Rehabilitation clinics need a powered hip and knee exoskeleton that lets people with weak or paralysed legs practise walking. One therapist walks behind, steadies the machine and must be able to stop it at once. The patient stands up from a chair, walks with crutches or between parallel bars, and sits down again. Several patients of different build use the machine each day, so refitting must be quick and need no more than one hand tool.

The clinic runs the machines and pays for their repair. Wearing parts must be replaceable on a bench, soft parts washable, and batteries exchangeable without shutting down. Use is indoors, on dry, level floors.

After a stop or a power failure the knees must not fold. No single electrical fault may defeat the stop. Fingers must be safe around the joints.

This is a premium product. The maker is a precision machine shop with a small assembly team, and can pay for tooling on only a few small parts.

| Need | Target |
|---|---|
| Volume | 100 a year |
| Wearer | up to 100 kg, 1.55 to 1.90 m tall, hips up to 400 mm wide |
| Machine mass with batteries | 24.9 kg |
| Hip movement | 15° back to 110° forward |
| Knee movement | straight to 110° |
| Torque at each hip and knee | 40 N m continuous, 100 N m peak |
| Joint speed | 150°/s |
| Sideways leg angle, set by hand | 5° each way |
| Thickness at the hip joint, where the arm swings past | 70 mm at most |
| Overall width, legs parallel | 700 mm at most |
| Supply | 48 V, 200 W average, 1 hour |
| Ceiling tether | two hooks 140 mm apart, 2.5 kN on either |

## Design

**What the legs must carry**

At the target mass, wearer and machine come to about 125 kg. On one bent leg, with the weight 80 mm behind the knee, that is 125 × 9.81 × 0.08 = 98 N m, which agrees with the 100 N m asked for. The wearer stands on his own feet; the frame carries itself to the floor through its footplates.

**Getting 100 N m past a swinging arm**

1. **The motors lie along the leg, not across the joint.** A motor with a strain-wave gear on the hip axis is the obvious choice. Windings take about 30 mm, the gear 35 to 40, bearing and encoder 15: 80 to 85 mm, against a limit of 70. With the motor behind the hip and ahead of the knee, the joint housings are 52 mm thick.

2. **A ball screw pulls ropes over a drum.** A screw pushing a crank is simpler, but the hip sweeps 155°. At the ends of that sweep a crank's lever falls to cos 77.5°, or 22%. With the hip stopped at 110° for the fingers' sake, the sweep is 130° and the lever still falls to cos 65°, or 42%. A drum of 33 mm pitch radius keeps its lever throughout. With a 2 mm lead the ratio is 2π × 33 / 2 = 104.

3. **One motor and screw size serves all four joints.** At 87% efficiency:

| | Needed | Given |
|---|---|---|
| Continuous torque | 40 N m | 0.54 × 104 × 0.87 = 49 N m |
| Peak torque | 100 N m | 1.23 × 104 × 0.87 = 111 N m |
| Speed | 150°/s | 180°/s at 3,110 rpm |
| Screw, static | 111 / 0.033 = 3.4 kN | 8.9 kN |
| Screw's thrust bearing, static | 0.33 × 3.4 = 1.1 kN | 2.6 kN |
| Joint bearings, from the ropes | 1.7 kN each | 5.5 kN static |
| Sheave bearings | 3.5 kN | 10.9 kN static |

At rated torque the screw carries 1.5 kN and lasts (3.6 / 1.48)³ = 14 million turns, roughly 350,000 strides at 40 turns each.

4. **Two 3 mm Dyneema ropes pull each way.** They run either side of the screw, so the nut isn't tilted. A rocking slider at the drum shares their load. Sheaves of 44 mm pitch diameter are nearly 15 rope diameters. At the motor limit each rope carries 1.7 kN against 11.8 kN as fitted.

**Knees that don't fold**

5. **Only the knees have brakes.** A spring-applied 1.3 N m brake on the motor shaft holds at least 1.3 × 104 = 135 N m at the knee. Screw friction lets this reach about 150 N m before it slips: 4.5 kN on the screw, 2.3 kN on a rope, a factor of 5; the bearing loads above rise by a third and stay within their ratings. Hip brakes would add mass. The hips therefore go free without power, and crutches, tether and therapist must hold the trunk; whether they can is to be tested before release.

6. **The stop has two channels.** Two break contacts under the key each clear a latch of their own. Each latch opens one of two series switches in the drive supply and in the separate brake supply. Motors can't feed the brake supply, so their returned energy can't hold the brakes off. The key is docked at the top of the therapist's grip; the time to a stop is to be measured.

**One machine, many patients**

7. **Bars slide in sleeves.** Exchangeable leg sizes would mean unplugging drives and leads between patients. The thigh sets from 370 to 470 mm and the shank from 340 to 500, in 10 mm steps. The hips move out 48 mm a side. M6 dog-point screws lock all three with one 3 mm key; a spring plunger finds the thigh setting first. Another plunger sets the leg's sideways angle in 3.5° steps. The thigh bar is 30 × 14 mm in 7075; 150 N m, where a knee brake slips, stresses it to about 95 MPa at its stop-pin slot.

8. **The ankles are sprung.** Ankle drives would add mass to the feet, and rigid ankles would stop the foot rolling. Two preloaded disc-spring stacks, 27 mm either side of the pin, give way from about 18 N m and reach 52 N m at 10°.

9. **Straps close anywhere along their loop tape.** No cuff sizes are needed. The limb pads are glued to their braces. The cuff straps are screwed on, since riveted ones could only be wiped. The instep straps are webbing and the thigh pads cloth, since leather doesn't bear washing.

**Power on the back**

10. **There are two battery packs, each with its own ideal diode.** One can be changed while the other runs the machine. Together they hold 2 × 48 × 2.5 = 240 Wh. They slide down rails and are held by sprung balls. Above 58 V a chopper sends returned energy to a resistor on the chassis.

11. **The cable hangs in a loop at the thigh,** which takes up the length adjustment. A spiral cord inside the shank serves the sole sensors.

**Making 100 a year**

- Housings, links, hip pieces and carriages: milled 7075. Bearing and sheave seats need cutting anyway, so castings would save little.
- Chassis and heat sink: milled 6061.
- Motor housings, drums, sheaves: turned. Sheaves and drums are hard anodised against rope wear.
- Flat covers and back plate: routed phenolic laminate, which needs no tool.
- Motor covers and battery shells: moulded ABS, 200 of each half a year. All six open and shut without slides.
- Hood, hip block covers, guards and controller case: printed ABS.
- Limb braces: cut from 7075 sheet and rolled.
- Bought: motors, screws, bearings, brakes, ropes, disc springs, cells, buckles and tether slings.

**Assembly and service**

1. Build each motor, screw and carriage as a cartridge.
2. Fit drums, anchor pin and ropes to each link's head, and slide the foot's bar into the shank.
3. Lay link, sheaves and cartridge in one housing half. Pin the ropes to the carriage and close the other half.
4. Tension the ropes through the hole in the joint guard.
5. The hip is closed first; the knee's halves then close round the thigh bar. Build the torso, hang the legs and lay the cables.
6. Fit covers, cuffs, batteries, harness and controller.

Ropes are changed yearly. One housing half comes off, and the anchor pin slides out through the drum.

**Check against the brief**

- Volume: not shown; the hours for 100 machines are still to be worked out. Six half shells, up to 304 mm long, and two silicone key parts need moulds, and the battery rail an extrusion die: can the maker pay for these nine tools?
- Wearer's weight: to be tested in loaded walking.
- Height: met by thigh and shank ranges for average legs, taking each segment as 24.5% of stature, 380 to 466 mm. That leaves the thigh 4 mm in hand; longer ones need a longer bar. The shoulder straps start 564 mm above the hips, the shortest wearer's shoulders at about 450: their fit is to be tried.
- Hip width: met; about 428 mm between the inner cable clips at the widest setting.
- Mass: **missed**. The pieces add up to an estimated 28.5 kg, to be weighed. Chassis, housings and links must shed what they can of the 3.6 kg; would the clinic accept the rest?
- Hip movement: met, 20° back to 135° forward. Knee: met, 0 to 130°.
- Torque and speed: met by calculation, 49 and 111 N m, 180°/s; the motors' heat under their covers is to be measured.
- Sideways angle: met for each leg alone, 7° each way. Missed with both legs turned inward, as the latch has holes at 3.5° and 7° only: at its longest, a leg reaches 1,107 mm below its pivot, so at 7° the foot moves 1,107 × sin 7° = 135 mm inward and has about 73, or 121 with the hips fully out. The latch needs holes at 5° instead, where the foot moves 96 mm. Does the clinic need 5° inward on both legs with the hips less than 23 mm out?
- Hip thickness: met at the joint, 60 mm within 40 mm of the axis. Just ahead of it the cable, which gives way, is led 37 mm from the leg's middle and brings it to about 69, where 40 would make it 72; to be measured as the hip swings.
- Width: met, about 620 mm at the widest hip setting, cable loop included.
- Supply: 48 V met; 240 / 200 = 1.2 h by nominal energy, to be tested.
- Tether: hook spacing met. The anchors are rated at 6 kN each; their seats are to be proof-loaded.
- Refitting with one tool: met, by the 3 mm key; how quickly its six lock screws are reset is to be timed. Stop under single faults: to be tested.
- Knees after a stop: held with 135 N m each, against 101 on one bent leg at the estimated mass. Low over a chair the two need 270 together, which leaves only the screws' friction in hand; to be tested. The knee brakes must grow to 2 N m, which hold 2 × 2 × 104 = 416; this adds mass, the covers, which clear the present brakes by 1 mm a side, must grow, and screws, ropes, bearings and links must be recalculated for it.
- Repair on a bench: met for the ropes. Missed for the ball screws, shut in by a tail block that is glued to its rod; a screw must hold it instead. Battery change in use: to be tested on one pack.
- Washing: met for the cuff and shoulder straps, which unscrew, and for the instep straps, which come off with stirrup and heel band by four screws. Missed for the thigh, shin and back pads, which are glued on, and for the torso wraps, which are sewn to the back pad; all these can only be wiped. Hook-and-loop tape must hold the pads; how much of it keeps a pad from peeling off is to be tried.
- Cost: not costed.

**Weak spots still open**

- Rising from a chair lifts about 110 kg, all but shanks and feet: 110 × 9.81 × 0.25 m = 270 N m; two knees give 222. The wearer's arms must lift the other 48 / 0.25 = 190 N: can all the clinic's patients do that? If their arms give out, the servo boards are to set the knee brakes as soon as a loaded knee sinks faster than commanded; how far it sinks first is to be tested.
- The hip bearings stand 41 mm apart, so without drive load they take 5.5 × 41 = 225 N m of tilt, or 215 N sideways at a foot 1,050 mm below, with the leg at its longest. A sideways fall can exceed that several times over, and calls for inspection.
- Behind the knee, the gap between shank and sleeve closes to less than a finger beyond roughly 115°. So does the gap between the knee's motor cover and the hip housing near the hip's full bend, with the thigh at its shortest. At the ankle, the gaps beside the bar open to about 13 mm and close again. Finger safety is missed at all three; elsewhere a turning ring covers the housing slot. Hard stops at 110° for hip and knee, all the brief asks, must keep the first two gaps open, both to be measured there; a rubber gaiter must cover the ankle's. Shorter slots in the housings don't make these stops: at 110° the knee's would fall into the guard's groove, and the hip's on a free wall 3.4 mm thick. Both need a stop of their own, worked out for the full torque.
- The ropes' fitted strength is an estimate until each lot passes a break test. Their bending life over the sheaves must be tested too, to confirm the yearly change.

**Knees and fingers come first**

The model that follows doesn't have the changes that are still to come. Larger knee brakes, hard stops and ankle gaiters are the most urgent, but the other changes and the clinic's answers hold up its release too.

design.py (build123d, millimetres) builds the pieces and their assembly, and ends with product, the parts list, where each made piece names the folder of its shop programs. Its other words: bodies: what moves as one, the first standing still; joins: how the copies of a body hold; joints: a tree, each at 0 in the pose drawn; stops: copies that meet at the end of a range; couples: gears, screws, belts and cables; followers: pushed along until they touch; springs: their two ends; cables: drawn only; order: each copy with the way it comes from, and how far; show: about six seconds of the product at work; stands: false if it is held, hung or bolted down; yearly: how many are made in a year; spec: the ratings, loads, sizes and flows of such a product; drives: what moves each axis; tools: tool points with their payload; balances: it walks, flies, swims or balances; harnesses: wires and cables with their ends, holds and runs, cut to length. Part 1 of 4:

FILE: design.py
"""Powered hip and knee exoskeleton for gait rehabilitation.

Leg pieces: X forward, Y up, Z to the wearer's right, origin on their joint's axis.
Torso pieces: X to the wearer's right, Y up, Z backward, origin midway between the hip axes.
Drive pieces: Z up the ball screw, X toward the joint, origin under the motor housing.
"""

import math
from functools import cache
from typing import NamedTuple

from build123d import *


# Axes
LEG_X, THIGH, SHANK, ANKLE = 205, 420, 420, 80
HIP_RANGE, KNEE_RANGE, ANKLE_SWING = (-20, 135), (0, 130), 10
WIDTH_TRAVEL, WIDTH_STEP, THIGH_TRAVEL, SHANK_TRAVEL, LENGTH_STEP = 48, 8, 100, 160, 10
ABDUCTION, ABDUCTION_STEP = 7, 3.5
POSE = {"right": dict(abduction=0, hip=10, knee=10, ankle=0), "left": dict(abduction=-7, hip=5, knee=37, ankle=7)}

# Screws: pitch, clearance hole, socket head, button head (diameter, height), key
PITCH = {2.5: 0.45, 3: 0.5, 4: 0.7, 5: 0.8, 6: 1, 8: 1.25, 10: 1.5}
CLEAR = {2.5: 2.9, 3: 3.4, 4: 4.5, 5: 5.5, 6: 6.6}
CAP_HEAD = {2.5: 4.5, 3: 5.5, 4: 7, 5: 8.5, 6: 10}
BUTTON_HEAD = {3: (5.7, 1.65), 4: (7.6, 2.2), 5: (9.5, 2.75), 6: (10.5, 3.3), 8: (14, 4.4)}
KEY = {2.5: 2, 3: 2.5, 4: 3, 5: 4, 6: 5}
SMALL_KEY = {3: 2, 4: 2.5, 5: 3, 6: 4, 8: 5}
LOCK_M, DOG_D, DOG_L = 6, 4, 3  # an ISO 4028 screw and its point
LATCH_M, LATCH_L, LATCH_LIFT = 8, 18.6, 6  # an index plunger, whose pin is as thick as that point
PLAY, TIGHT, CORNER, PCB = 0.05, 0.01, 3.25, 1.6  # a side in slides; press fit of bearings; pocket corners; board thickness

# Drive unit, the same at all four joints
SCREW_D, SCREW_LEAD, SCREW_END, JOURNAL_D, TAIL_D = 12, 2, -159, 8, 6
THRUST_SIZE, JOINT_SIZE, NIP = (10, 26, 8), (40, 52, 7), 0.3  # bearings 7000 A and 6808; the thrust pair stands out of its seat, and the retainer clamps it
NUT_D, NUT_L, NUT_FLANGE, NUT_BOLTS = 19, 28, 5, [(x, y) for x in (-12.5, 12.5) for y in (-6.5, 6.5)]
CARRIAGE_T, CARRIAGE_HALF, EAR_L, STROKE_TOP, ROD_X, ROD_D, ROD_L, TAIL_T = 10, 21.5, 24, -49, -22, 8, 175, 8
ROPE_D, EYE_D, EYE_L, ROPE_BREAKS = 3, 2.1, 20, (16000, 11800)  # an eye's legs, and its throat from the pin's axis; N, straight and as fitted
DRUM_R, SHEAVE_R, GROOVE_R, FLARE, RIM_RISE = 33, 22, 1.6, 15, 1.1  # pitch circles of 22 and nearly 15 rope diameters
DRUM_RIM, SHEAVE_RIM, RIM_GAP = DRUM_R + RIM_RISE, SHEAVE_R + RIM_RISE, 1.5
SHEAVE_Z, GROOVE_Z = (15.6, 14), (9.8, 14.1)  # planes of the upper and the lower ropes, at the screw and on the drums
ROPE_PIN_M, ROPE_PIN_L, ROPE_PIN_TIP = 6, 12, (4.5, 7.5)  # the pins for the thimbles in the carriage
THIMBLE_D, THIMBLE_RIM, THIMBLE_W, THIMBLE_PLAY, EYE_PITCH, BRIDGE_RELIEF = 4 * ROPE_D, 6.4, 4.5, 0.2, 2.2, 2  # a thimble takes the eyes of an upper and a lower rope, side by side
ANCHOR_D, ANCHOR_L, ANCHOR_TRAVEL, HORN_R, HORN_ANGLE = 4 * ROPE_D, 32, 10, 8, 22  # the pin for their other eyes, and the horns of the drum that lead them to it
SLIDER_HALF, SLIDER_T, SLIDER_PLAY, TENSION_M, TENSION_L = 7.8, 13.6, 0.2, 8, 20
AXLE_D, AXLE_BORE, AXLE_HALF, SHEAVE_BORE, SHEAVE_W, UPPER_SHEAVE = 18, 14, 24.4, 24, 12, -24
HEAD_R, HEAD_HALF, DRUM_FACE, BEARING_Z, BOLT_R, DRUM_WEB, DRUM_RECESS, DRUM_TOP = 28, 7, 16.5, 17, 12.8, 18.6, 17.5, 23.8
MOTOR_D, STATOR_D, STACK, STATOR_Z, FLOOR_Z, CUP_TOP, LID_TOP, LID_SCREW_Z = 55, 50, 18, 26.5, 18, 60, 62, 56
HUB_TOP, FLAT_TOP, CHEEK_SCREWS, CHEEK_PIN = 45, 14, [(-10, 7), (10, 7)], (0, 7)
RETAINER_BOLTS, RETAINER_T = [(x, y) for x in (-15.5, 15.5) for y in (-5, 5)], 3
LID_PCD, LID_ANGLES, BOARD_ANGLES, BRAKE_ANGLES = 44, (0, 120, 240), (90, 210, 330), (30, 150, 270)
BRAKE_D, BRAKE_L, SPACER_L, LEAD_WINDOW_Z = 56, 14.5, 5, 49.5
SCALE_R, READER_R, READER_T, READER_BOLTS = (31, 34), (34.5, 50), 5, [(46, -5), (46, 5)]
WINDOW_D = 24  # a key reaches the rope pins here, and the ropes are seen to pass
HALF, ROOM, THINNED, TAIL_HALF = 26, 22, 24, 9  # housing: outer face, inner face, floor of its lightening pockets, seat of the tail block
GUARD_R, GUARD_T, GUARD_HALF, GUARD_GAP = 39.6, 2, 8.2, 0.7  # the ring that turns with a link and closes the slot in its housing

# Drive covers
JOINT_R, SKIN_T, EDGE_R, COVER_X, COVER_Y, COVER_WALL, COVER_FOOT, SHELF = 39, 1.5, 4, (-36, 35), 31, 2, -46, -34
COVER_SCREW, DOME_R, CAP_D, BOSS_D, BOSS_T = (-15.5, -14), 17, 54, 76, 5
ARCH_R = 85  # the knee's dome falls away to the front: on the shortest thigh it passes the hip housing's neck, up to the hip's hard stop
DRAFT, SEAM_STEP, TONGUE, REBATE = 1, 1.2, 1.1, 1  # of moulded half shells


class Drive(NamedTuple):
    """Where a drive unit lies about its joint."""
    tilt: float  # of the screw from the upright, backward
    offset: float  # of the screw ahead of the joint
    rise: float  # of the motor housing above the joint
    top: float  # of the motor cover
    vent: int  # height of its first louvre
    reader: float  # direction of the joint encoder's reader
    sheave: float  # height of the lower sheaves
    window: float
    notch: float  # of the drums, ahead of the link: each rope stays on its drum from stop to stop
    edges: tuple  # of the link where it leaves the housing: rear and front

    @property
    def plane(self):
        way = -math.copysign(1, self.offset)
        return Plane((*turned((self.offset, self.rise), self.tilt), 0), (*polar(way, self.tilt), 0), (*polar(1, self.tilt + 90), 0))

    def at(self, x, z, *radius):
        """A point of the drive unit, in the leg's plane."""
        return (*turned((self.offset - math.copysign(1, self.offset) * x, self.rise + z), self.tilt), *radius)


def polar(r, angle, about=(0, 0)):
    return about[0] + r * math.cos(math.radians(angle)), about[1] + r * math.sin(math.radians(angle))


def turned(p, angle):
    return (*polar(p[0], angle, polar(p[1], angle + 90)), *p[2:])


def paired(*spots):
    """Each spot and its twin across x = 0."""
    return [(way * x, *rest) for x, *rest in spots for way in ((1, -1) if x else (1,))]


HIP = Drive(13, -79, 152, 104, 3, reader=155, sheave=-163.5, window=-122, notch=90, edges=(1, HEAD_R))
KNEE = Drive(-9, 52, 228, 104 + BRAKE_L, 15, reader=53, sheave=-149, window=-62.5, notch=44, edges=(-17, 17))
HIP_FRONT, KNEE_TANGENTS = 49.5, (160, 338)  # front of the hip housing's neck, from the screw; where the ropes leave the knee's drums
HIP_BOLTS = [(-134, 55), HIP.at(31, -58), HIP.at(-7, -180), HIP.at(52.5, -111)]
KNEE_BOLTS = [(-20, 216), (-20, 62), (22, 204), KNEE.at(-10, -177)]
HIP_SKIN_SCREWS = [HIP.at(-24, -56), HIP.at(-24, -164), HIP.at(40, -53), (-17, -27), (30, 8)]
KNEE_SKIN_SCREWS, KNEE_CAP_SCREWS = [KNEE.at(-24, -56), KNEE.at(-24, -148), (-10, 50)], [(-23.5, 20.5), (0, -31), (29, 11)]
STRIP_Y, SLEEVE_SCREWS = (70, 200), paired(*[(11, y) for y in (82, 135, 188)])  # of the cover strip on the back of the knee's sleeve
BLUE_CAP, HIP_CLIP, KNEE_CLIP, THIGH_CLIP, CLIP_ARM, LOOM_D = (-68, 4), (-80, 38), (62, 144), (12, -88), 24, 10

# Thigh and shank
BAR_W, BAR_END, BLOCK_Y, BLOCK_HALF, BLOCK_POCKETS, SLEEVE_TOP = 30, -325, (-135, -55), 13, (-92, -108, -124), 228
THIGH_LATCH, THIGH_LOCK, THIGH_PIN, BRACE_Y, BRACE_TILT, BRACE_BOLT = (-7, 219), (-7, 199), (7, 204), -106, 18, 15
SHANK_W, SHANK_HALF, SHANK_END, CHANNEL_TOP = 2 * KNEE.edges[1], 12, -248, -42
SHANK_SHOULDER = [(-SHANK_W / 2, -44), (-5, -39.6), (SHANK_W / 2, -39.6)]  # it slopes, to pass the flexion ropes in a full bend
ROD_W, ROD_HALF, ROD_TOP, SHANK_LOCK, ROD_PIN_Y = 22, 6, 297, (3.5, -230), 288
SHANK_SCREWS = paired(*[(14, y) for y in (-50, -140, -205, -240)])
SHANK_FLUTES = [(-9.5, -2.5, -242, -130), (2.5, 9.5, -222, -50)]
CUFF_Y, CUFF_BOLTS, CUFF_STANDOFF = -107, [(-5, -15), (-5, 15)], 17
CORD_X, CORD_TOP, CORD_FOOT = -7.5, -75, 27  # stretch cord in the shank bar
NODE_AT, NODE_SIZE, NODE_SCREWS, NODE_BOARD_SCREWS = (20, 150), (42, 130, 20), paired((14, 40), (14, -46)), [(0, -14), (0, 14)]

# Ankle and foot
ANKLE_X, ANKLE_Y, ANKLE_HALF, ANKLE_PLATE, ANKLE_BOSS, ANKLE_PIN, ANKLE_PIN_L = (-58, 46), (-70, 36), 11.5, 4.5, 9.5, 12, 28
# Two captive stacks of 27 discs, each held by its guide at 16% of its 14.85 of travel. The ankle gives from 18 N m on, and 10 degrees take one stack to 48% (52 N m, 260 to 855 MPa)
# while the other stays preloaded. The thrust screws set the resting angle, up to 7 degrees off the middle: the far stop then takes a stack to 71%.
SPRING_X, SPRING_D, SPRING_BORE, SPRING_L, SPRING_FREE, WING_Y, ANKLE_FLOOR = 27, 25, 12.2, 53.5, 55.85, 8, -54
GUIDE_D, GUIDE_LAND, GUIDE_HEAD, GUIDE_M, GUIDE_RECESS, BALL_R = 12, 3, (15, 3), 8, 15, 2
SOCKET_X, SOCKET_SIZE, SOCKET_HOLE = -46, (4.25, 7, 4.2), 9.5  # the sole sensor's JST GH 3 socket, 8.2 across its corners
ANKLE_SCREWS = {6: [(-50, 28), (35.5, 29)], 4: [(-55, -50), (0, -62)], 3: [(43, -62), (43, -12)]}  # by thread; the upper ones take the stops' load
FOOT_SCREWS = paired(*[(x, y) for x in (12, 37) for y in (-6.5, 6.5)])
PLATE_T, SOLE_T, INSOLE_T, TOE_X, TOE_R, TOE_ANGLE = 5, 5, 2, 130, 200, 22
FOOT = [(-62, -17, 6), (50, -17, 12), (84, 20, 30), (178, 10, 90), (231, 52, 45), (221, 118, 42), (135, 134, 120), (50, 118, 100), (-74, 120, 48), (-74, 20, 20)]
STIRRUP_X, STIRRUP_MID, STIRRUP_SCREWS, HEEL_Y, HEEL_SCREWS = 79, 64, [(0, -25), (0, 25)], -31, (-12, 12)

# Hip block
PIVOT, PIVOT_D, BUSH_D, LATCH_R, LATCH_ANGLE, STOP_R = (188, 57), 30, 34, 87, 127, 63
LUG_Z, SECTOR_T, SLIDE_Z, BEAM_Z, GIB_T, BLOCK_BACK = 143, 11.9, 156, (160, 174), 6, 186
BEAM_Y, BEAM_HALF, WIDTH_LOCK = (80, 116), 215, (118, 89)
SECTOR_BOLTS = [(LEG_X - PIVOT[0] + x, y) for x in (-8, 8) for y in (-27, 22)]
GIB_SCREWS, BLOCK_SCREWS = [(90, 74), (122, 74), (154, 74), (90, 122), (170, 122), (208, 122)], [(100, 46), (112, 127), (158, 40)]
BEAM_BOLTS, BEAM_COVER_SCREWS = paired((58, 89), (58, 107)), paired((33, 108))
SLIDE_END, BLOCK_END, END_SCREWS, END_BOSS = 219, 223, [(74, 166), (122, 166)], (98, 166)

# Torso
CHASSIS = [(76, 0, 6), (76, 145, 30), (91, 180, 30), (91, 552, 10)]  # its right half
CHASSIS_Z, CHASSIS_WALL, LEDGE_Z, BACK_T = (126, 174), 3, 167, 4
BACK_SCREWS, GRIP_SCREWS, RAIL_SCREWS = paired((69, 28), (69, 142), (84, 366), (84, 524)), paired((84, 366), (84, 524)), (320, 490)
REAR_SCREWS = paired((0, 9), (66, 9), (66, 65), (66, 128), (78, 195), (33, 205))
SINK_Y, SINK_SCREWS, SINK_SLOTS, SINK_PITCH, SINK_Z = (210, 299), paired((79, 218), (79, 291)), 16, 8.2, (162, 178)
SINK_BRIDGES, FLAP_SCREW = (1, 7, 8, 14), (41.5, 479)
STRIP_SCREWS, HOOD_SCREWS, HOOD_Y = paired((33, 304.5)), paired((48, 465)), (400, 526)
POWER_AT, POWER_SIZE, POWER_SCREWS, POWER_GAP = (0, 246), (164, 110), paired((76, 34), (76, -14), (48, -42)), 8
MAIN_AT, MAIN_SIZE, MAIN_SCREWS = (0, 474), (80, 76), paired((35, -33), (35, 33))
RESISTOR_AT, RESISTOR_SCREWS = (0, 476, 164), [(0, -33), (0, 33)]  # on a pad of the chassis, which cools it
LOOM_PORT, HIP_PORT, CORD_PORT = (52, 136), (112, 135), (68, 440)
RAIL_X, RAIL_HALF, RAIL_BOLT_Z = (91, 107.6), 27, 14
PACK_X, PACK_Y, PACK_Z, PACK_HALF, PACK_WALL, CONTACT_Y, DETENT_X, DETENT_Y = (108, 170), (231, 535), 146, 29, 2, 268, 102.4, 385
GRIP_Z, DOCK = (220, 232), Plane((0, 510, 260), (1, 0, 0), (0, 1, 1))  # fingers have 30 between grip and hood
GRIP_BAR, GRIP_EDGE, GRIP_SUNK, DOCK_SCREWS, DOCK_FOOT = 514, 4, 7, paired((24, 524)), 4
REMOTE_X, REMOTE_HALF, REMOTE_T, REMOTE_SCREWS = (-90, 106), 26, 14, [(x, y) for x in (-66, 40) for y in (-16, 16)]
DISPLAY_X, KEYS, STOP_KEY, MAGNETS = (-56, 32), [(51, 1), (63, 1), (75, 1), (63, 13), (63, -11), (51, -11)], (92, 0), paired((30, 0))
POWER_PEGS, NODE_PEG_X, NODE_PEG_Y = paired((-32, -49.8), (-12, -49.8)), 5.35, 28.8  # of Micro-Fit headers
REMOTE_BOARD_Z, KEY_FOOT, KEY_POST, SWITCH_AT = 2.2, 7.6, (87, 10), (0, 158)
TETHER_AT, TETHER_SCREWS, TETHER_W, TETHER_PINCH = (70, 153), [(-15.5, 0), (15.5, 0)], 19, 0.3  # on the roof
PAD_Z, PANEL_T, STRAP_T, EAR_BOLT = 99, 5, 5, (56, 564)
WAIST_Y, WAIST_SLOT, WAIST_LUG = (82, 168, 206), (92.5, 99.5), 107


# ---------------------------------------------------------------- sketches and features

def outline(*corners):
    """A face through corners (x, y), or (x, y, radius) where they are rounded."""
    if sum(a[0] * b[1] - a[1] * b[0] for a, b in zip(corners, corners[1:] + corners[:1])) < 0:
        corners = corners[::-1]
    points, turns = [Vector(c[0], c[1]) for c in corners], []
    for k, (p, corner) in enumerate(zip(points, corners)):
        if len(corner) < 3 or not corner[2]:
            turns.append((p, None, p))
            continue
        back, on = (points[k - 1] - p).normalized(), (points[(k + 1) % len(points)] - p).normalized()
        half = math.acos(back.dot(on)) / 2
        reach = corner[2] / math.tan(half)
        turns.append((p + back * reach, p + (back + on).normalized() * (corner[2] / math.sin(half) - corner[2]), p + on * reach))
    edges = []
    for (a, middle, b), (after, _, _) in zip(turns, turns[1:] + turns[:1]):
        edges += [Edge.make_three_point_arc(a, middle, b)] if middle else []
        edges += [Edge.make_line(b, after)] if (after - b).length > 1e-5 else []
    return Face(Wire(edges))


def symmetric(*half):
    """An outline from its right half, listed upward."""
    return outline(*half, *[(-x, *rest) for x, *rest in half[::-1] if x])


def around(r, first, last, about=(0, 0)):
    """Corners that an outline rounds into one arc about a point; their neighbours lie on the tangents at its ends."""
    step = (last - first) / 2
    return [(*polar(r / math.cos(math.radians(step / 2)), first + step * k, about), r) for k in (0.5, 1.5)]


def oblong(x0, x1, y0, y1, r=0, at=lambda *corner: corner):
    return outline(at(x0, y0, r), at(x1, y0, r), at(x1, y1, r), at(x0, y1, r))


def disc(r, at=(0, 0)):
    return Face(Wire.make_circle(r, Plane((at[0], at[1], 0))))


def pad(sketch, z0, z1, on=Plane.XY, mode=Mode.ADD):
    for face in sketch if isinstance(sketch, list) else [sketch]:
        extrude(on.offset(z0) * face, amount=z1 - z0, dir=on.z_dir, mode=mode)


def pocket(sketch, z0, z1, on=Plane.XY):
    pad(sketch, z0, z1, on, Mode.SUBTRACT)


def spun(profile):
    """The solid that a profile of (radius, z) sweeps about Z."""
    return Solid.revolve(Plane.XZ * outline(*profile), 360, Axis.Z)


def holes(face, spots, shape):
    """Holes into a plane (or down from a height), each a list of (diameter, depth)."""
    face = face if isinstance(face, Plane) else Plane.XY.offset(face)
    tool = spun([(0, 0), *[(d / 2, -depth) for d, depth in shape], *([(0, -shape[-1][1])] if shape[-1][0] else [])])
    add([face.location * Pos(x, y) * tool for x, y in spots], mode=Mode.SUBTRACT)


def holes_up(z, spots, shape):
    holes(Plane((0, 0, z), (1, 0, 0), (0, 0, -1)), [(x, -y) for x, y in spots], shape)


def plain(d, depth):
    return [(d, 0), (d, depth)]


def tapped(d, depth, drilled=0):
    core, drilled = round(d - PITCH[d], 2), drilled or depth + 2 * PITCH[d]
    return [(d, 0), (d, depth), (core, depth), (core, drilled), (0, drilled + core / 2 * math.tan(math.radians(20)))]


def reamed(d, depth):
    """A blind seat with its lead-in, and the drilled room under the reamer."""
    return [(d + 0.8, 0), (d, 0.4), (d, depth), (d - 0.2, depth), (d - 0.2, depth + 0.6)]


def seat(d, depth):
    return [(d + 0.8, 0), (d, 0.4), (d, depth)]


def counterbored(d, sunk, depth):
    return [(CAP_HEAD[d] + 0.7, 0), (CAP_HEAD[d] + 0.7, sunk), (CLEAR[d], sunk), (CLEAR[d], depth)]


def countersunk(d, depth):
    return [(2.24 * d, 0), (CLEAR[d], (2.24 * d - CLEAR[d]) / 2), (CLEAR[d], depth)]  # ISO 10642


def rim(part, z):
    """The outer edges of a part's faces at height z."""
    return [e for f in part.faces().filter_by(Plane.XY) if abs(f.center().Z - z) < 1e-4 for e in f.outer_wire().edges()]


def round_piece(profile):
    with BuildPart() as piece:
        revolve(Plane.XZ * outline(*profile), Axis.Z)
    return piece.part


def tube(bore, d, length):
    return round_piece([(bore / 2, 0), (d / 2, 0), (d / 2, length), (bore / 2, length)])


def flat_piece(sketch, t, *drillings):
    """A plate with through holes, given as (diameter, spots)."""
    with BuildPart() as piece:
        pad(sketch, 0, t)
        for d, spots in drillings:
            holes(t, spots, plain(d, t))
    return piece.part


def with_tongue(half, within):
    """A moulded half shell that stands on z = 0, with the tongue of its stepped seam."""
    with BuildPart() as shell:
        add(half)
        pad([f for seam in half.faces().filter_by(Plane.XY).group_by(Axis.Z)[0] for f in (seam & within).faces()], -SEAM_STEP, 0)
    return shell.part


def with_rebate(half, within):
    """Its mirrored mate."""
    with BuildPart() as shell:
        add(half.mirror(Plane.XY))
        pocket(within, -SEAM_STEP - 0.1, 0)
    return shell.part


class Sheet(NamedTuple):
    """A blank that is rolled across X. Runs follow each other from x = 0: a straight length, or (inner radius, degrees upward)."""
    blank: Face
    t: float
    runs: tuple = ()

    def zones(self):
        """Each roll's start and end on the blank, its radius and its angle."""
        x, found = 0, []
        for run in self.runs:
            length = developed(self.t, [run])
            found += [(x, x + length, *run)] if isinstance(run, tuple) else []
            x += length
        return found

    def at(self, x):
        """Where the blank's point (x, 0, 0) lies once it is rolled."""
        place, done = Location(), 0
        for x0, x1, r, angle in self.zones():
            if x > x0:
                height, end = r + self.t if angle > 0 else -r, min(x, x1)
                place, done = place * Pos(x0 - done, 0, height) * Rot(0, -angle * (end - x0) / (x1 - x0), 0) * Pos(0, 0, -height), end
        return place * Pos(x - done, 0, 0)

    def mirrored(self):
        return self._replace(blank=Rot(180, 0, 0) * self.blank)


def developed(t, runs):
    return sum(math.radians(abs(run[1])) * (run[0] + t / 2) if isinstance(run, tuple) else run for run in runs)


def band(width, t, runs, r=0, *drillings):
    """A strip of even width."""
    return Sheet(pierced(oblong(0, developed(t, runs), -width / 2, width / 2, r), *drillings), t, runs)


def pierced(face, *drillings):
    return Face(face.outer_wire(), [disc(d / 2, spot).outer_wire() for d, spots in drillings for spot in spots])


def rolled(sheet):
    """A blank in its rolled shape: straights are extruded, rolls are revolved, or lofted where the outline wanders."""
    blank, t, box = sheet.blank, sheet.t, sheet.blank.bounding_box()

    def across(x):
        ys = [p.Y for e in blank.outer_wire().edges() for p in e.find_intersection_points(Edge.make_line((x, -999), (x, 999)))]
        return round(min(ys), 6), round(max(ys), 6)

    lengths, done = [], box.min.X
    for x0, x1, r, angle in [*sheet.zones(), (box.max.X, 0, 0, 0)]:
        if x0 - done > 1e-3:
            lengths += [sheet.at(x0) * Pos(-x0, 0, 0) * Solid.extrude(f, (0, 0, t)) for f in (blank & oblong(done, x0, -999, 999)).faces()]
        if angle:
            stations = [x0 + (x1 - x0) * k / 12 for k in range(13)]
            spans = [across(x) for x in stations]
            cuts = [sheet.at(x) * (Plane.YZ * oblong(*span, 0, t)) for x, span in zip(stations, spans)]
            axis = Axis((0, 0, r + t if angle > 0 else -r), (0, -angle, 0)).located(sheet.at(x0))
            lengths.append(Solid.revolve(cuts[0], abs(angle), axis) if len(set(spans)) == 1 else Solid.make_loft([c.outer_wire() for c in cuts]))
            done = x1
    with BuildPart() as piece:
        add(lengths[0].fuse(*lengths[1:], tol=1e-4) if lengths[1:] else lengths[0])
    return piece.part


# ---------------------------------------------------------------- drive unit

THRUST_R, JOURNAL_R = THRUST_SIZE[1] / 2, (JOINT_SIZE[0] + TIGHT) / 2
MOTOR_HOUSING = [(10.5, 0), (MOTOR_D / 2 - 0.5, 0), (MOTOR_D / 2, 0.5), (MOTOR_D / 2, CUP_TOP), (STATOR_D / 2 + 0.5, CUP_TOP), (STATOR_D / 2 + 0.025, CUP_TOP - 0.5),
                 (STATOR_D / 2 + 0.025, STATOR_Z), (23.8, STATOR_Z), (23.8, FLOOR_Z - NIP), (THRUST_R + 0.4, FLOOR_Z - NIP), (THRUST_R, FLOOR_Z - NIP - 0.4), (THRUST_R, 2), (10.5, 2)]
MOTOR_LID = [(8, CUP_TOP - 8), (STATOR_D / 2 - 0.5, CUP_TOP - 8), (STATOR_D / 2, CUP_TOP - 7.5), (STATOR_D / 2, CUP_TOP), (MOTOR_D / 2, CUP_TOP), (MOTOR_D / 2, LID_TOP), (8, LID_TOP)]
ROTOR_HUB = [(4.31, FLOOR_Z), (7.2, FLOOR_Z), (7.2, STATOR_Z - 2.5), (14.5, STATOR_Z - 2.5), (14.5, STATOR_Z - 0.5), (12.985, STATOR_Z - 0.5), (12.985, HUB_TOP - 0.5), (12.5, HUB_TOP),
             (4.01, HUB_TOP), (4.01, FLOOR_Z + 0.3)]
SHEAVE_SIDE = [(SHEAVE_RIM, 2.5), (14.5, 2.5), (14, SHEAVE_W / 2 - 0.1)]
SHEAVE = [(SHEAVE_BORE / 2, 0.1 - SHEAVE_W / 2), *[(r, -z) for r, z in SHEAVE_SIDE[::-1]], *SHEAVE_SIDE, (SHEAVE_BORE / 2 + 0.3, SHEAVE_W / 2 - 0.1), (SHEAVE_BORE / 2, SHEAVE_W / 2 - 0.4)]
THIMBLE_BORE, THIMBLE_Z = ROPE_PIN_TIP[0] + 0.03, CARRIAGE_HALF - ROPE_PIN_L + ROPE_PIN_TIP[1] - THIMBLE_W / 2  # the pin's shoulder clamps it
THIMBLE = [(THIMBLE_BORE / 2, -THIMBLE_W / 2), (THIMBLE_RIM, -THIMBLE_W / 2), (THIMBLE_RIM, THIMBLE_W / 2), (THIMBLE_BORE / 2, THIMBLE_W / 2)]
THIMBLE_GROOVES = (EYE_PITCH / 2, -EYE_PITCH / 2)
DRUM = [(0, HEAD_HALF), (DRUM_RIM, HEAD_HALF), (DRUM_RIM, DRUM_FACE), (JOURNAL_R + 1.7, DRUM_FACE), (JOURNAL_R + 1.7, BEARING_Z),
        (JOURNAL_R, BEARING_Z), (JOURNAL_R, DRUM_TOP - 0.5), (JOURNAL_R - 0.5, DRUM_TOP), (0, DRUM_TOP)]  # journal for a 6808 bearing
DRUM_BOLTS, DRUM_PINS, ANCHOR = [polar(BOLT_R, a) for a in (20, 195, 287)], paired(polar(22, 28)), (0, ANCHOR_TRAVEL / 2)  # the bolts keep clear of the notch for the eyes


def radial(angle, r, z):
    """A plane that faces outward on a round piece."""
    return Plane((*polar(r, angle), z), (*polar(1, angle + 90), 0), (*polar(1, angle), 0))


def rope_groove(floor, z, r=GROOVE_R):
    """A round seat for a rope or its eye, with open flanks."""
    centre = (floor + r, z)
    low, high = (polar(r, way * (90 + FLARE), centre) for way in (-1, 1))
    with BuildSketch(Plane.XZ, mode=Mode.PRIVATE) as groove:
        with BuildLine():
            ThreePointArc(low, polar(r, 180, centre), high)
            Polyline(high, polar(2, FLARE, high), polar(2, -FLARE, low), low)
        make_face()
    revolve(groove.sketch, Axis.Z, mode=Mode.SUBTRACT)


def make_motor_housing():
    with BuildPart() as housing:
        add(spun(MOTOR_HOUSING))
        for angle in (90, 270):
            flat = radial(angle, ROOM, 0)
            pocket(oblong(-30, 30, -1, FLAT_TOP), 0, 10, flat)
            holes(flat, CHEEK_SCREWS, tapped(4, 9.5))
            holes(flat, [CHEEK_PIN], reamed(5, 6.5))
        holes(FLOOR_Z, RETAINER_BOLTS, plain(3, FLOOR_Z))
        holes_up(0, [(ROD_X, 0)], reamed(ROD_D, 8.5))
        for angle in LID_ANGLES:
            holes(radial(angle, MOTOR_D / 2, LID_SCREW_Z), [(0, 0)], countersunk(3, 4))
        holes(radial(180, MOTOR_D / 2, LEAD_WINDOW_Z), [(0, 0)], plain(9, 5))
    return housing.part


def make_motor_lid():
    with BuildPart() as lid:
        add(spun(MOTOR_LID))
        holes(LID_TOP, [polar(LID_PCD / 2, a) for a in BOARD_ANGLES + BRAKE_ANGLES], plain(3, 10))
        for angle in LID_ANGLES:
            holes(radial(angle, STATOR_D / 2, LID_SCREW_Z), [(0, 0)], tapped(3, 7))
    return lid.part


def make_rotor_hub():
    with BuildPart() as hub:
        add(spun(ROTOR_HUB))
        pocket(oblong(0, 5, -1, 1), FLOOR_Z, HUB_TOP)  # DIN 6885 keyway, 2 wide
    return hub.part


def make_bearing_retainer():
    return flat_piece(disc(20), RETAINER_T, (21, [(0, 0)]), (CLEAR[3], RETAINER_BOLTS))


def make_carriage():
    """Both rope pins lie on one line through the screw's axis, so the ropes don't tilt the nut."""
    top, eye, inner = CARRIAGE_T / 2, THIMBLE_D / 2 + EYE_D + 0.6, THIMBLE_Z - THIMBLE_W / 2
    side = [(17, 10, 2), (12, 10.5, 2.65), (12, CARRIAGE_HALF, 2), (-12, CARRIAGE_HALF, 3), (-18, 10, 8), (-29.5, 6, 5)]
    with BuildPart() as carriage:
        pad(outline(*side, *[(x, -y, r) for x, y, r in side[::-1]]), -top, top)
        pad(disc(7, (ROD_X, 0)), top - EAR_L, 0)
        holes(top, [(0, 0)], seat(NUT_D, CARRIAGE_T))
        holes(top, [(ROD_X, 0)], seat(ROD_D + 2, EAR_L))
        holes(top, NUT_BOLTS, plain(3, CARRIAGE_T))
        for way in (1, -1):
            pocket(oblong(-eye, eye, way * inner, way * (inner + THIMBLE_W + THIMBLE_PLAY), 1.6), -top, top)  # for a thimble with its two eyes
            for z in (-top, top - BRIDGE_RELIEF):  # the slot's front bridge is thinner, and passes the sheaves at the stroke's ends
                pocket(oblong(6.5, 30, way * 9.5, way * 30, 6.5), z, z + BRIDGE_RELIEF)
            holes(radial(way * 90, CARRIAGE_HALF, 0), [(0, 0)], [*plain(ROPE_PIN_M, 6), (ROPE_PIN_TIP[0] + 0.1, 6), (ROPE_PIN_TIP[0] + 0.1, ROPE_PIN_L + 1)])
    return carriage.part


def make_rope_thimble():
    with BuildPart() as thimble:
        add(spun(THIMBLE))
        for z in THIMBLE_GROOVES:
            rope_groove(THIMBLE_D / 2, z, EYE_PITCH / 2)
    return thimble.part


def make_tail_block():
    half = TAIL_HALF - PLAY
    with BuildPart() as block:
        pad(outline((-29, -half, 2), (half, -half, 7), (half, half, 7), (-29, half, 2)), -TAIL_T, 0)
        holes(0, [(0, 0)], [*seat(13 - TIGHT, 6), (10, 6), (10, TAIL_T)])  # seat of a 686 bearing
        holes(0, [(ROD_X, 0)], seat(ROD_D, TAIL_T))
    return block.part


def make_sheave():
    with BuildPart() as sheave:
        add(spun(SHEAVE))
        rope_groove(SHEAVE_R - ROPE_D / 2, 0)
    return sheave.part


def axle(rope_z):
    """The profile of a hollow axle whose collar lies between two sheaves. Each presses with 3.5 kN at the current limit, which bends it with 75 MPa."""
    collar, r = rope_z - SHEAVE_W / 2 - 0.1, AXLE_D / 2 - 0.005
    end = [(AXLE_D / 2 + 1, collar), (r, collar), (r, AXLE_HALF - 0.3), (AXLE_D / 2 - 0.3, AXLE_HALF), (AXLE_BORE / 2, AXLE_HALF)]
    return [(x, -z) for x, z in end[::-1]] + end


def make_upper_axle():
    return round_piece(axle(SHEAVE_Z[0]))


def make_lower_axle():
    return round_piece(axle(SHEAVE_Z[1]))


def eye_notch():
    """The room in which the anchor pin and the ropes' eyes slide, behind two horns that run on from the grooves' floor."""
    floor, horn, half = DRUM_R - ROPE_D / 2 - 0.05, HORN_R - ROPE_D / 2 - 0.05, ANCHOR_D / 2 + EYE_D + 0.35
    centre, leaves, beyond = polar(DRUM_R - HORN_R, 90 - HORN_ANGLE), 214, turned((floor, -16), 90 - HORN_ANGLE)
    x, y = polar(horn, leaves, centre)
    shoulder = (half, y - (half - x) / math.tan(math.radians(leaves)), 6)
    return symmetric((half, -half, 8), shoulder, *around(horn, leaves, 90 - HORN_ANGLE, centre), beyond, (beyond[0], DRUM_RIM + 5))


def drum_hollow():
    with BuildSketch(mode=Mode.PRIVATE) as hollow:
        SlotArc(Edge.make_circle(23, start_angle=180, end_angle=360), 10)
    return hollow.face()


def make_rope_drum():
    with BuildPart() as drum:
        add(Rot(0, 0, -90) * spun(DRUM))
        for z in GROOVE_Z:
            rope_groove(DRUM_R - ROPE_D / 2, z)
        pocket(disc(DRUM_RECESS), DRUM_WEB, DRUM_TOP)
        pocket(eye_notch(), 0, DRUM_FACE + 0.1)
        pocket(drum_hollow(), 0, DRUM_FACE - 2)
        holes(DRUM_WEB, DRUM_BOLTS, plain(CLEAR[5], DRUM_WEB - HEAD_HALF))
        holes(DRUM_WEB, [(0, ANCHOR_TRAVEL)], plain(ANCHOR_D + 0.3, 3))  # with the tension screw backed right off, the anchor pin slides out here and frees the ropes
        holes_up(HEAD_HALF, DRUM_PINS, reamed(6, 7.3))
    return drum.part


def make_anchor_slider():
    """It carries the anchor pin in the link's head, and rocks 1.5 degrees between the drums, so that the two ropes of a pair share their load."""
    with BuildPart() as slider:
        pad(oblong(-SLIDER_HALF, SLIDER_HALF, -SLIDER_HALF, SLIDER_HALF, 3), -SLIDER_T / 2, SLIDER_T / 2)
        holes(SLIDER_T / 2, [(0, 0)], plain(ANCHOR_D + 0.1, SLIDER_T))
    return slider.part


# ---------------------------------------------------------------- joint housings and their covers

def neck(drive):
    """The corners of a housing under its motor, from the side away from the joint to the side toward it."""
    return [drive.at(*c) for c in [(-34, SHELF, 4.5), (-21, SHELF, CORNER), (-21, -0.2), (36, -0.2)]]


def hip_nose(inset):
    """The hip housing's corners from the front of its neck, round the joint, to its heel."""
    r, level = JOINT_R - inset, -HIP.rise
    return [HIP.at(HIP_FRONT - inset, level + r, 25 + inset), *around(r, HIP.tilt + 90, HIP.tilt - 90), HIP.at(inset - 34, level - r, 28 - inset)]


def hip_shape():
    return outline((-LUG_Z, 22, 4.5), (-LUG_Z, 88, 4.5), *neck(HIP)[1:], HIP.at(HIP_FRONT, -8, 22), *hip_nose(0), HIP.at(-34, -108, 8))


def knee_nose(inset):
    """The knee housing's corners from the back of its sleeve round the joint; its walls run along the ropes."""
    r, (rear, front) = JOINT_R - inset, KNEE_TANGENTS
    x, y = polar(r, rear)
    return [(inset - 26, y + (inset - 26 - x) * math.tan(math.radians(rear - 90)), 20), *around(r, rear, front), turned((r, 43 + inset / 2, 15), front)]


def knee_shape():
    return outline(KNEE.at(-34, -172, 12), *neck(KNEE), (44, 220, 6), (28, 220, 4), (24, SLEEVE_TOP, 4.5), (-26, SLEEVE_TOP, 4.5), *knee_nose(0))


def rounded_edges(shape, drive):
    """A housing's outline, but for the straight under its motor."""
    return shape.edges().sort_by_distance((*drive.at(7, 0), 0))[1:]


def sheaves(drive):
    return [drive.at(SHEAVE_R, z) for z in (UPPER_SHEAVE, drive.sheave)]


def swept(edges, first, last, reach=70):
    """The room that a link takes between two directions."""
    (rear, front), steps = edges, [first + (last - first) * k / 4 for k in range(5)]
    return outline(turned((20, rear), first), turned((reach, rear), first), *[polar(1.2 * reach, a) for a in steps[1:-1]],
                   turned((reach, front), last), turned((20, front), last), (0, 0))


def drive_rooms(drive, ropes):
    """What all housing halves have: the drive unit's room, the cheek for its motor, the guard's groove, and the seats of axles and bearing."""
    pocket([oblong(-31, 29, SCREW_END + 1, SHELF - 3, CORNER, drive.at), oblong(-18, 29, -50, 0, CORNER, drive.at), oblong(-18, 33, -24, 5, CORNER, drive.at),
            disc(DRUM_RIM + RIM_GAP), *ropes, *[disc(SHEAVE_RIM + RIM_GAP, s) for s in sheaves(drive)]], 0, ROOM)
    pocket(oblong(-29 - PLAY, 10, SCREW_END - TAIL_T - 3.5, -140, CORNER, drive.at), 0, TAIL_HALF)
    pocket(oblong(ROD_X - 5, 0, SHELF - 10, 5, 0, drive.at), 0, 5)
    pocket(pierced(disc(GUARD_R + GUARD_T + GUARD_GAP), (2 * JOINT_R, [(0, 0)])), 0, GUARD_HALF + 0.4)
    pad(outline(*[drive.at(*c) for c in [(-16.5, -5), (19.5, -5), (19.5, -0.2), (16, -0.2, CORNER), (16, FLAT_TOP - 0.2, 3), (-16, FLAT_TOP - 0.2, 3), (-16, -0.2), (-16.5, -0.2)]]), ROOM, HALF)
    pocket(disc(CORNER, drive.at(-18.3, 2.1)), 0, HALF)  # relief at the cheek's root
    pad([disc(JOINT_SIZE[1] / 2 + 3)], BEARING_Z, ROOM)
    holes_up(BEARING_Z, [(0, 0)], [*seat(JOINT_SIZE[1] + 0.01, 7), (48.5, 7), (48.5, 7.4)])  # H7 seat of a 6808 bearing: the half lifts off it by hand
    for spot, z in zip(sheaves(drive), SHEAVE_Z):
        boss = z + SHEAVE_W / 2 + 0.1
        pad(disc(SHEAVE_BORE / 2, spot), boss, ROOM)
        holes_up(boss, [spot], seat(AXLE_D, AXLE_HALF + 0.1 - boss))
    holes(HALF, [drive.at(0, drive.window)], plain(WINDOW_D, 5))
    holes(HALF, [drive.at(*s) for s in CHEEK_SCREWS], countersunk(4, 5))
    holes(HALF, [drive.at(*CHEEK_PIN)], plain(5, 5))
    holes(HALF, [drive.at(*COVER_SCREW)], plain(3, 5))


@cache
def hip_half():
    with BuildPart() as half:
        pad(hip_shape(), 0, HALF)
        fillet(rounded_edges(half.faces().sort_by(Axis.Z)[-1], HIP), EDGE_R)
        rope_way = oblong(0, SHEAVE_R + SHEAVE_RIM + RIM_GAP, HIP.sheave, UPPER_SHEAVE, 0, HIP.at)
        drive_rooms(HIP, [rope_way, outline(HIP.at(30, -40), HIP.at(46, -40), HIP.at(48, -116, 4), polar(34, 135), polar(34, 200), HIP.at(30, -150))])
        pad(disc(4.5, HIP_BOLTS[1]), 0, ROOM)
        pocket([oblong(*room, 6.5, HIP.at) for room in ((-17, 23, -88, -42), (-29, 45, -88, -68), (20, 45, -110, -68), (-29, -15.5, -155, -68), (-29, 8, -155, -139), (16, 32, -148, -106))], 0, THINNED)
        first, last = HIP_RANGE[0] - 91, HIP_RANGE[1] - 89
        pocket(swept(HIP.edges, first, last), 0, HEAD_HALF + 0.5)  # its ends are the hard stops, and lie under the guard
        pocket((swept((-13.5, 0), first, -45) - disc(JOINT_R)).faces(), 0, HEAD_HALF + 0.5)  # outside the guard a finger keeps its room behind the thigh
        holes(HALF, HIP_SKIN_SCREWS, tapped(3, 5))
        holes(HALF, [HIP_CLIP], plain(4, 5))
        lug = Plane((-LUG_Z, PIVOT[1], 0), (0, 0, 1), (-1, 0, 0))
        for (x, y), shape in zip(SECTOR_BOLTS[2:], (tapped(6, 13), plain(6, 18))):
            holes(lug, [(x + PIVOT[0] - LEG_X, y)], shape)
    return half.part


SLEEVE_BACK = Plane((-26, 0, 0), (0, 0, 1), (-1, 0, 0))


@cache
def knee_half():
    with BuildPart() as half:
        pad(knee_shape(), 0, HALF)
        fillet(rounded_edges(half.faces().sort_by(Axis.Z)[-1], KNEE), EDGE_R)
        pocket([oblong(-14, 40, 40, 146, 6.5), oblong(-23, 20, 71, 146, 6.5), oblong(-23, 15, 166, 194, 6.5), oblong(0, 60, 174, 194, 6.5), oblong(30, 70, 170, 210.5, 6.5)], 0, ROOM)
        pocket([oblong(-4, 26, 46, 98, 6.5), oblong(-20, 88, 88, 98, 4.5), oblong(58, 88, 78, 136, 6.5), oblong(42, 97, 88, 138, 6.5), oblong(-20, 3, 74, 143, 6.5),
                oblong(-20, 60, 110, 131, 6.5), oblong(-20, 10, 169, 184, 6.5), oblong(31, 56, 118, 184, 6.5)], 0, THINNED)
        (rear, front), (upper, lower), drum, sheave = KNEE_TANGENTS, sheaves(KNEE), DRUM_RIM + 1.3, SHEAVE_RIM + 1.3
        drive_rooms(KNEE, [outline(polar(drum, front), polar(sheave, front, lower), upper, polar(sheave, rear, upper), polar(drum, rear))])
        pocket(oblong(-BAR_W / 2 - PLAY, BAR_W / 2 + PLAY, 30, SLEEVE_TOP + 5), 0, HEAD_HALF + PLAY)  # the thigh bar's guide
        first, last = -KNEE_RANGE[1] - 91, -KNEE_RANGE[0] - 90
        pocket(swept(KNEE.edges, first, last), 0, HEAD_HALF + 0.5)  # its front end is the hard stop of the straight knee, and lies under the guard
        pocket(oblong(JOINT_R - 1.5, JOINT_R + 5, 12, 19, 0, lambda *corner: turned(corner, front)), 0, GUARD_HALF + 0.4)  # a blunt lip where the guard runs in
        crook = oblong(20, 70, KNEE.edges[0] - GUARD_T - 0.5, 20, 0, lambda *corner: turned(corner, first))
        pocket((crook - disc(JOINT_R)).faces(), 0, SHANK_HALF + 0.5)  # for the shank's shoulder in a full bend
        holes(SLEEVE_BACK, SLEEVE_SCREWS, plain(3, 4))
        holes(HALF, KNEE_SKIN_SCREWS + KNEE_CAP_SCREWS + [(NODE_AT[0] + x, NODE_AT[1] + y) for x, y in NODE_SCREWS + NODE_BOARD_SCREWS], tapped(3, 4.5))
        holes(HALF, [KNEE_CLIP], plain(4, 5))
        holes(HALF, [THIGH_LOCK], plain(LOCK_M, HALF))
        holes(HALF, [THIGH_LATCH], plain(LATCH_M, HALF))
        holes_up(HEAD_HALF + PLAY, [THIGH_PIN], reamed(5, 8.5))
    return half.part


def right_half(blank, bolts):
    with BuildPart() as half:
        add(blank)
        holes(HALF, bolts, counterbored(4, 4.5, HALF))
    return half.part


def left_half(blank, bolts, drive):
    with BuildPart() as half:
        add(blank.mirror(Plane.XY))
        holes(0, bolts, tapped(4, 10))
        holes(-ROOM, [turned(b, drive.reader) for b in READER_BOLTS], plain(2.5, HALF - ROOM))
    return half.part


def make_hip_housing_a():
    return right_half(hip_half(), HIP_BOLTS)


def make_hip_housing_b():
    return left_half(hip_half(), HIP_BOLTS, HIP)


def make_knee_housing_a():
    return right_half(knee_half(), KNEE_BOLTS)


def make_knee_housing_b():
    return left_half(knee_half(), KNEE_BOLTS, KNEE)

def guard_feet(drive, out=0):
    """The two edges of a link, each as a plane about the screw of the guard's foot."""
    return [Plane((x + way * out, -round(math.sqrt((GUARD_R + GUARD_T) ** 2 - x ** 2)) - 6, 0), (0, way, 0), (way, 0, 0)) for x, way in zip(drive.edges, (-1, 1))]


def joint_guard(drive):
    """A ring from one edge of the link round to the other: at every angle it lies over the slot, the drums and the hard stops. Pressed in by 0.6, it rests on the housing's rim"""
    with BuildPart() as guard:
        pad(disc(GUARD_R + GUARD_T), -GUARD_HALF, GUARD_HALF)
        for foot in guard_feet(drive):
            pad(oblong(foot.origin.X, foot.offset(GUARD_T).origin.X, foot.origin.Y - 5, 0), -HEAD_HALF, HEAD_HALF)
            holes(foot.offset(GUARD_T), [(0, 0)], countersunk(3, GUARD_T))
        pocket([disc(GUARD_R), oblong(*drive.edges, -60, 0)], -GUARD_HALF, GUARD_HALF)
        fillet([e for foot in guard_feet(drive, GUARD_T) for e in guard.edges().filter_by(Axis.Z) if abs(e.center().X - foot.origin.X) < 0.01 and foot.origin.Y < e.center().Y < 0], 3)
        holes(radial(drive.notch - 90, GUARD_R + GUARD_T, 0), [(0, 0)], plain(5, 4))  # for the tension screw's key
    return guard.part


def make_hip_guard():
    return joint_guard(HIP)


def make_knee_guard():
    return joint_guard(KNEE)


def make_hip_side_cover():
    shape = outline(HIP.at(-30, COVER_FOOT - 1, 3), HIP.at(HIP_FRONT - EDGE_R, COVER_FOOT - 1, 3), *hip_nose(EDGE_R))
    return flat_piece(shape, SKIN_T, (CLEAR[3], HIP_SKIN_SCREWS))


def knee_skin(way):
    """The knee's side, above (1) or below (-1) the seam between its cover and its cap."""
    shape = outline(KNEE.at(-30, -170, 8), KNEE.at(-30, COVER_FOOT - 1, 3), KNEE.at(34, COVER_FOOT - 1, 3), (44, 83, 4), (-22, 83, 4), *knee_nose(EDGE_R))
    return (shape & Pos(0, 37) * Rot(0, 0, -22) * oblong(-200, 200, way * 0.3, way * 250)).face()


def make_knee_side_cover():
    return flat_piece(knee_skin(1), SKIN_T, (CLEAR[3], KNEE_SKIN_SCREWS), (CLEAR[4], [KNEE_CLIP]))


def make_knee_cap():
    return flat_piece(knee_skin(-1), SKIN_T, (CLEAR[3], KNEE_CAP_SCREWS))


def make_joint_disc():
    return flat_piece(disc(JOINT_R - EDGE_R), SKIN_T)


def make_sleeve_strip():
    return flat_piece(oblong(-16, 16, *STRIP_Y, 4), SKIN_T, (CLEAR[3], SLEEVE_SCREWS))


def make_hip_boss():
    r, top = BOSS_D / 2, CAP_D / 2 + 4
    return round_piece([(0, BOSS_T - 2), (top - 1, BOSS_T - 2), (r - 4, 0), (r, 0), (r, 0.8), (top, BOSS_T), (0, BOSS_T)])


HIP_CAP = [(0, 0), (CAP_D / 2, 0), (CAP_D / 2, 1), (CAP_D / 2 - 2, 2.5), (0, 2.5)]


def make_hip_cap():
    return round_piece(HIP_CAP)


def knee_arch(inset):
    """All that lies under the knee's dome. Its crown is where the rounding of the rear edge begins."""
    r, x, y = ARCH_R - inset, COVER_X[1] - DOME_R, KNEE.top - ARCH_R
    return (disc(r, (x, y)) + oblong(x - r, x + r, COVER_FOOT - 5, y)).face()


def cover_skin(drive, inset):
    """Half of the motor cover's domed oval, or of its room. Y runs up the screw."""
    left, right, high = COVER_X[0] + inset, COVER_X[1] - inset, COVER_Y - inset
    section = outline((right, 0), (right - 1.2, high - 1.6, 21 - inset), ((left + right) / 2, high + 0.1, 90), (left + 1.2, high - 1.6, 21 - inset), (left, 0))
    with BuildPart() as skin:
        pad(section, inset - drive.top - 0.1, inset - COVER_FOOT, Plane.XZ)
        if drive is KNEE:
            extrude(knee_arch(inset), COVER_Y + 1, taper=DRAFT, mode=Mode.INTERSECT)
        fillet(skin.faces().sort_by(Axis.Y)[-1].edges().sort_by(Axis.Z)[1:], DOME_R - inset)
        if drive is HIP:
            split(bisect_by=Plane((0, drive.top - inset, 0), z_dir=(0, *polar(1, DRAFT))), keep=Keep.BOTTOM)
    return skin.part


def cover_shape(drive, inset):
    left, right, top = COVER_X[0] + inset, COVER_X[1] - inset, drive.top - inset
    if drive is KNEE:
        shape = (oblong(left, right, COVER_FOOT, drive.top) & knee_arch(inset)).face()
        return shape.fillet_2d(DOME_R - inset, shape.vertices().sort_by(Axis.Y)[-2:])
    return outline((left, COVER_FOOT), (right, COVER_FOOT), (right, top, DOME_R - inset), (left, top, DOME_R - inset))


@cache
def cover_room(drive):
    with BuildPart() as room:
        add(cover_skin(drive, COVER_WALL))
        extrude(outline((-42, -52), (42, -52), (42, 0.8), (10, 0.8), (10, SHELF + 1), (-42, SHELF + 1)), HALF + 0.3, taper=DRAFT)  # it straddles the housing
        inlet, high = (oblong(-41, -25.5, -40, SHELF + 9, 2), COVER_Y) if drive is HIP else (oblong(28, 40, -5, 11, 2), 4)  # of the supply lead
        extrude(inlet, high, taper=DRAFT)
        if drive is HIP:
            extrude(oblong(-41, -25.5, drive.top - 15, drive.top - 12, 1.2), 7, taper=DRAFT)  # vent under the dome
        pocket(disc(4.6, COVER_SCREW), HALF, COVER_Y)  # the screw's boss
    return room.part


@cache
def cover_half(drive):
    louvres = [outline((way * 9, y, 1.2), (way * 40, y + 8), (way * 40, y + 10.8), (way * 9, y + 2.8, 1.2)) for way in (1, -1) for y in range(drive.vent, drive.vent + 72, 9)]
    ears = [outline((way * 50, -60), (way * 50, y), (way * 21, y), (way * 20, COVER_FOOT + 8), (way * 12, COVER_FOOT - 1)) for way, y in ((1, 0), (-1, SHELF))]
    with BuildPart() as half:
        add(cover_skin(drive, 0))
        add(cover_room(drive), mode=Mode.SUBTRACT)
        for sketches, z in ((louvres, 15), (ears, 20)):
            extrude([Pos(0, 0, z) * sketch for sketch in sketches], COVER_Y + 1 - z, taper=-DRAFT, mode=Mode.SUBTRACT)
        holes(HALF + 6, [COVER_SCREW], counterbored(3, 6 - COVER_WALL, 7))
    return half.part


def make_hip_motor_cover_a():
    return with_tongue(cover_half(HIP), cover_shape(HIP, TONGUE))


def make_hip_motor_cover_b():
    return with_rebate(cover_half(HIP), cover_shape(HIP, REBATE))


def make_knee_motor_cover_a():
    return with_tongue(cover_half(KNEE), cover_shape(KNEE, TONGUE))


def make_knee_motor_cover_b():
    return with_rebate(cover_half(KNEE), cover_shape(KNEE, REBATE))


def make_node_cover():
    w, length, high = NODE_SIZE
    with BuildPart() as cover:
        pad(oblong(-w / 2, w / 2, -length / 2, length / 2, 7), 0, high)
        fillet(rim(cover.part, high), 5)
        pocket(oblong(2 - w / 2, w / 2 - 2, 6 - length / 2, length / 2 - 2, 5), 0, high - 2.5)
        pocket([oblong(x - 1.2, x + 1.2, 9 - length / 2, length / 2 - 9, 1.1) for x in (-7, 7)], high - 0.8, high)  # flutes
        pad([disc(4, p) for p in NODE_SCREWS], 0, high - 2)
        holes(high, NODE_SCREWS, counterbored(3, 7.5, high))
        end = Plane((0, 0, 0), (1, 0, 0), (0, -1, 0))
        pocket([oblong(-LOOM_D / 2, LOOM_D / 2, -LOOM_D, 4 + LOOM_D, LOOM_D / 2 - 0.01), *[oblong(x - 2, x + 2, -4, 5, 1.9) for x in (-11, 11)]], 50, 70, end)  # cables in
        pocket(oblong(-3, 3, -6, 12, 2.9), -70, -60, end)  # lead to the knee's servo
    return cover.part


# ---------------------------------------------------------------- thigh, shank and ankle

def head_holes(drive):
    """What a link's head has for drums, anchor slider, tension screw and guard."""
    face, half = Plane.XY.offset(HEAD_HALF).rotated((0, 0, drive.notch - 180)), SLIDER_HALF + SLIDER_PLAY
    pocket(oblong(-half, half, -half, ANCHOR_TRAVEL + SLIDER_HALF, 2.65), -2 * HEAD_HALF, 0, face)
    holes(face, paired(*DRUM_BOLTS), plain(5, 2 * HEAD_HALF))
    holes(face, DRUM_PINS, seat(6, 2 * HEAD_HALF))
    holes(radial(drive.notch - 90, HEAD_R + 4, 0), [(0, 0)], plain(TENSION_M, 16))
    for foot in guard_feet(drive):
        holes(foot, [(0, 0)], tapped(3, 4.2))


def settings(middle, travel, step):
    return [middle - travel / 2 + step * k for k in range(round(travel / step) + 1)]


def make_thigh_bar():
    half, (low, high), (rear, front) = BAR_W / 2, BLOCK_Y, HIP.edges
    side, crank = [(half, BAR_END, 3), (half, low - 6, 4), (18, low - 3, 3)], [(18, high - 33, 8), (front, high - 13, 8)]  # the neck is set forward, off the housing's underside
    shape = outline(*side, *crank, (front, 0), (rear, 0), (rear, high - 3, 8), (-18, high - 26, 4), *[(-x, y, r) for x, y, r in side[::-1]])
    with BuildPart() as bar:
        pad(shape, -HEAD_HALF, HEAD_HALF)
        pad(disc(HEAD_R), -HEAD_HALF, HEAD_HALF)
        fillet([e for e in bar.edges().filter_by(Axis.Z) if abs(math.hypot(e.center().X, e.center().Y) - HEAD_R) < 0.01 and e.center().Y < -5], 4)
        pad((shape & outline((-30, low), (40, low), (40, high), (12, high), (-30, high - 25))).faces(), -BLOCK_HALF, BLOCK_HALF)
        for way in (1, -1):
            pocket([oblong(9, 24, high - 13, high - 4, CORNER), oblong(-7, 18, high - 26, high - 17, CORNER)], *sorted((way * 4, way * BLOCK_HALF)))
        pocket([oblong(y - 7, y + 7, 3 - BLOCK_HALF, BLOCK_HALF - 3, CORNER) for y in BLOCK_POCKETS], -18, -9, Plane.YZ)
        head_holes(HIP)
        holes(BLOCK_HALF, [(-4, BRACE_Y + y) for y in (-BRACE_BOLT, BRACE_BOLT)], plain(CLEAR[5], 2 * BLOCK_HALF))
        holes(BLOCK_HALF, [THIGH_CLIP], tapped(4, 8))
        holes_up(-BLOCK_HALF, [THIGH_CLIP], tapped(4, 8))
        notches = {(x, y) for x, high in (THIGH_LATCH, THIGH_LOCK) for y in settings(high - THIGH, THIGH_TRAVEL, LENGTH_STEP)}
        holes(HEAD_HALF, sorted(notches), plain(DOG_D + 0.1, 2 * HEAD_HALF))
        x, y, reach = THIGH_PIN[0], THIGH_PIN[1] - THIGH, THIGH_TRAVEL / 2 + 2.5
        pocket([oblong(x - 2.7, x + 2.7, y - reach, y + reach, 2.65), oblong(-8, 8, BAR_END + 7, BAR_END + 45, 6.5)], -HEAD_HALF, HEAD_HALF)
    return bar.part


WEDGE_FACE = Plane((0, 0, 15), (1, 0, 0), (0, *polar(1, 90 + BRACE_TILT)))


def make_brace_wedge():
    with BuildPart() as wedge:
        pad(oblong(-18, 18, -23, 23), 0, 23)
        pocket(oblong(-30, 30, -40, 40), 0, 20, WEDGE_FACE)
        holes_up(0, paired((4, -BRACE_BOLT), (4, BRACE_BOLT)), plain(5, 23))
        holes(WEDGE_FACE, paired((11, 0)), tapped(5, 9))
    return wedge.part


def make_shank():
    half, (rear, middle, front) = SHANK_W / 2, SHANK_SHOULDER
    with BuildPart() as shank:
        pad([disc(HEAD_R), outline(rear, (*middle, 8), front, (half, 0), (-half, 0))], -HEAD_HALF, HEAD_HALF)
        fillet([e for e in shank.edges().filter_by(Axis.Z) if -30 < e.center().Y < -5], 4)
        pad(outline(rear, (*middle, 8), front, (half, SHANK_END, 3), (-half, SHANK_END, 3)), -SHANK_HALF, ROD_HALF + PLAY)
        pocket(oblong(-ROD_W / 2 - PLAY, ROD_W / 2 + PLAY, SHANK_END - 10, CHANNEL_TOP, CORNER), -ROD_HALF - PLAY, HEAD_HALF)
        x, y, reach = SHANK_LOCK[0], ROD_PIN_Y - SHANK, SHANK_TRAVEL / 2 + 2.5
        pocket(oblong(x - 2.7, x + 2.7, y - reach, y + reach, 2.65), -ROD_HALF - 3.5, 0)  # way of the stop pin
        pocket(oblong(-half - 1, 0, CORD_TOP - 3.5, CORD_TOP + 3.5), -3, HEAD_HALF)  # seat of the stretch cord's socket
        pocket([oblong(*flute, CORNER) for flute in SHANK_FLUTES], -SHANK_HALF, 0.8 - SHANK_HALF)
        head_holes(KNEE)
        holes(ROD_HALF + PLAY, SHANK_SCREWS, tapped(3, 7.5))
        holes(0, [SHANK_LOCK], plain(LOCK_M, SHANK_HALF))
        holes(0, [(x, CUFF_Y + y) for x, y in CUFF_BOLTS], plain(5, SHANK_HALF))
    return shank.part


def make_shank_lid():
    t = SHANK_HALF - ROD_HALF - PLAY
    with BuildPart() as lid:
        pad(outline(*[(x, y - 0.5, 3) for x, y in SHANK_SHOULDER], *paired((SHANK_W / 2, SHANK_END, 3))), -t, 0)
        pocket([oblong(*flute, CORNER) for flute in SHANK_FLUTES], -0.8, 0)
        holes(0, SHANK_SCREWS, plain(CLEAR[3], t))
        holes(0, [SHANK_LOCK], plain(LOCK_M, t))
        holes(0, [(x, CUFF_Y + y) for x, y in CUFF_BOLTS], plain(5, t))
    return lid.part
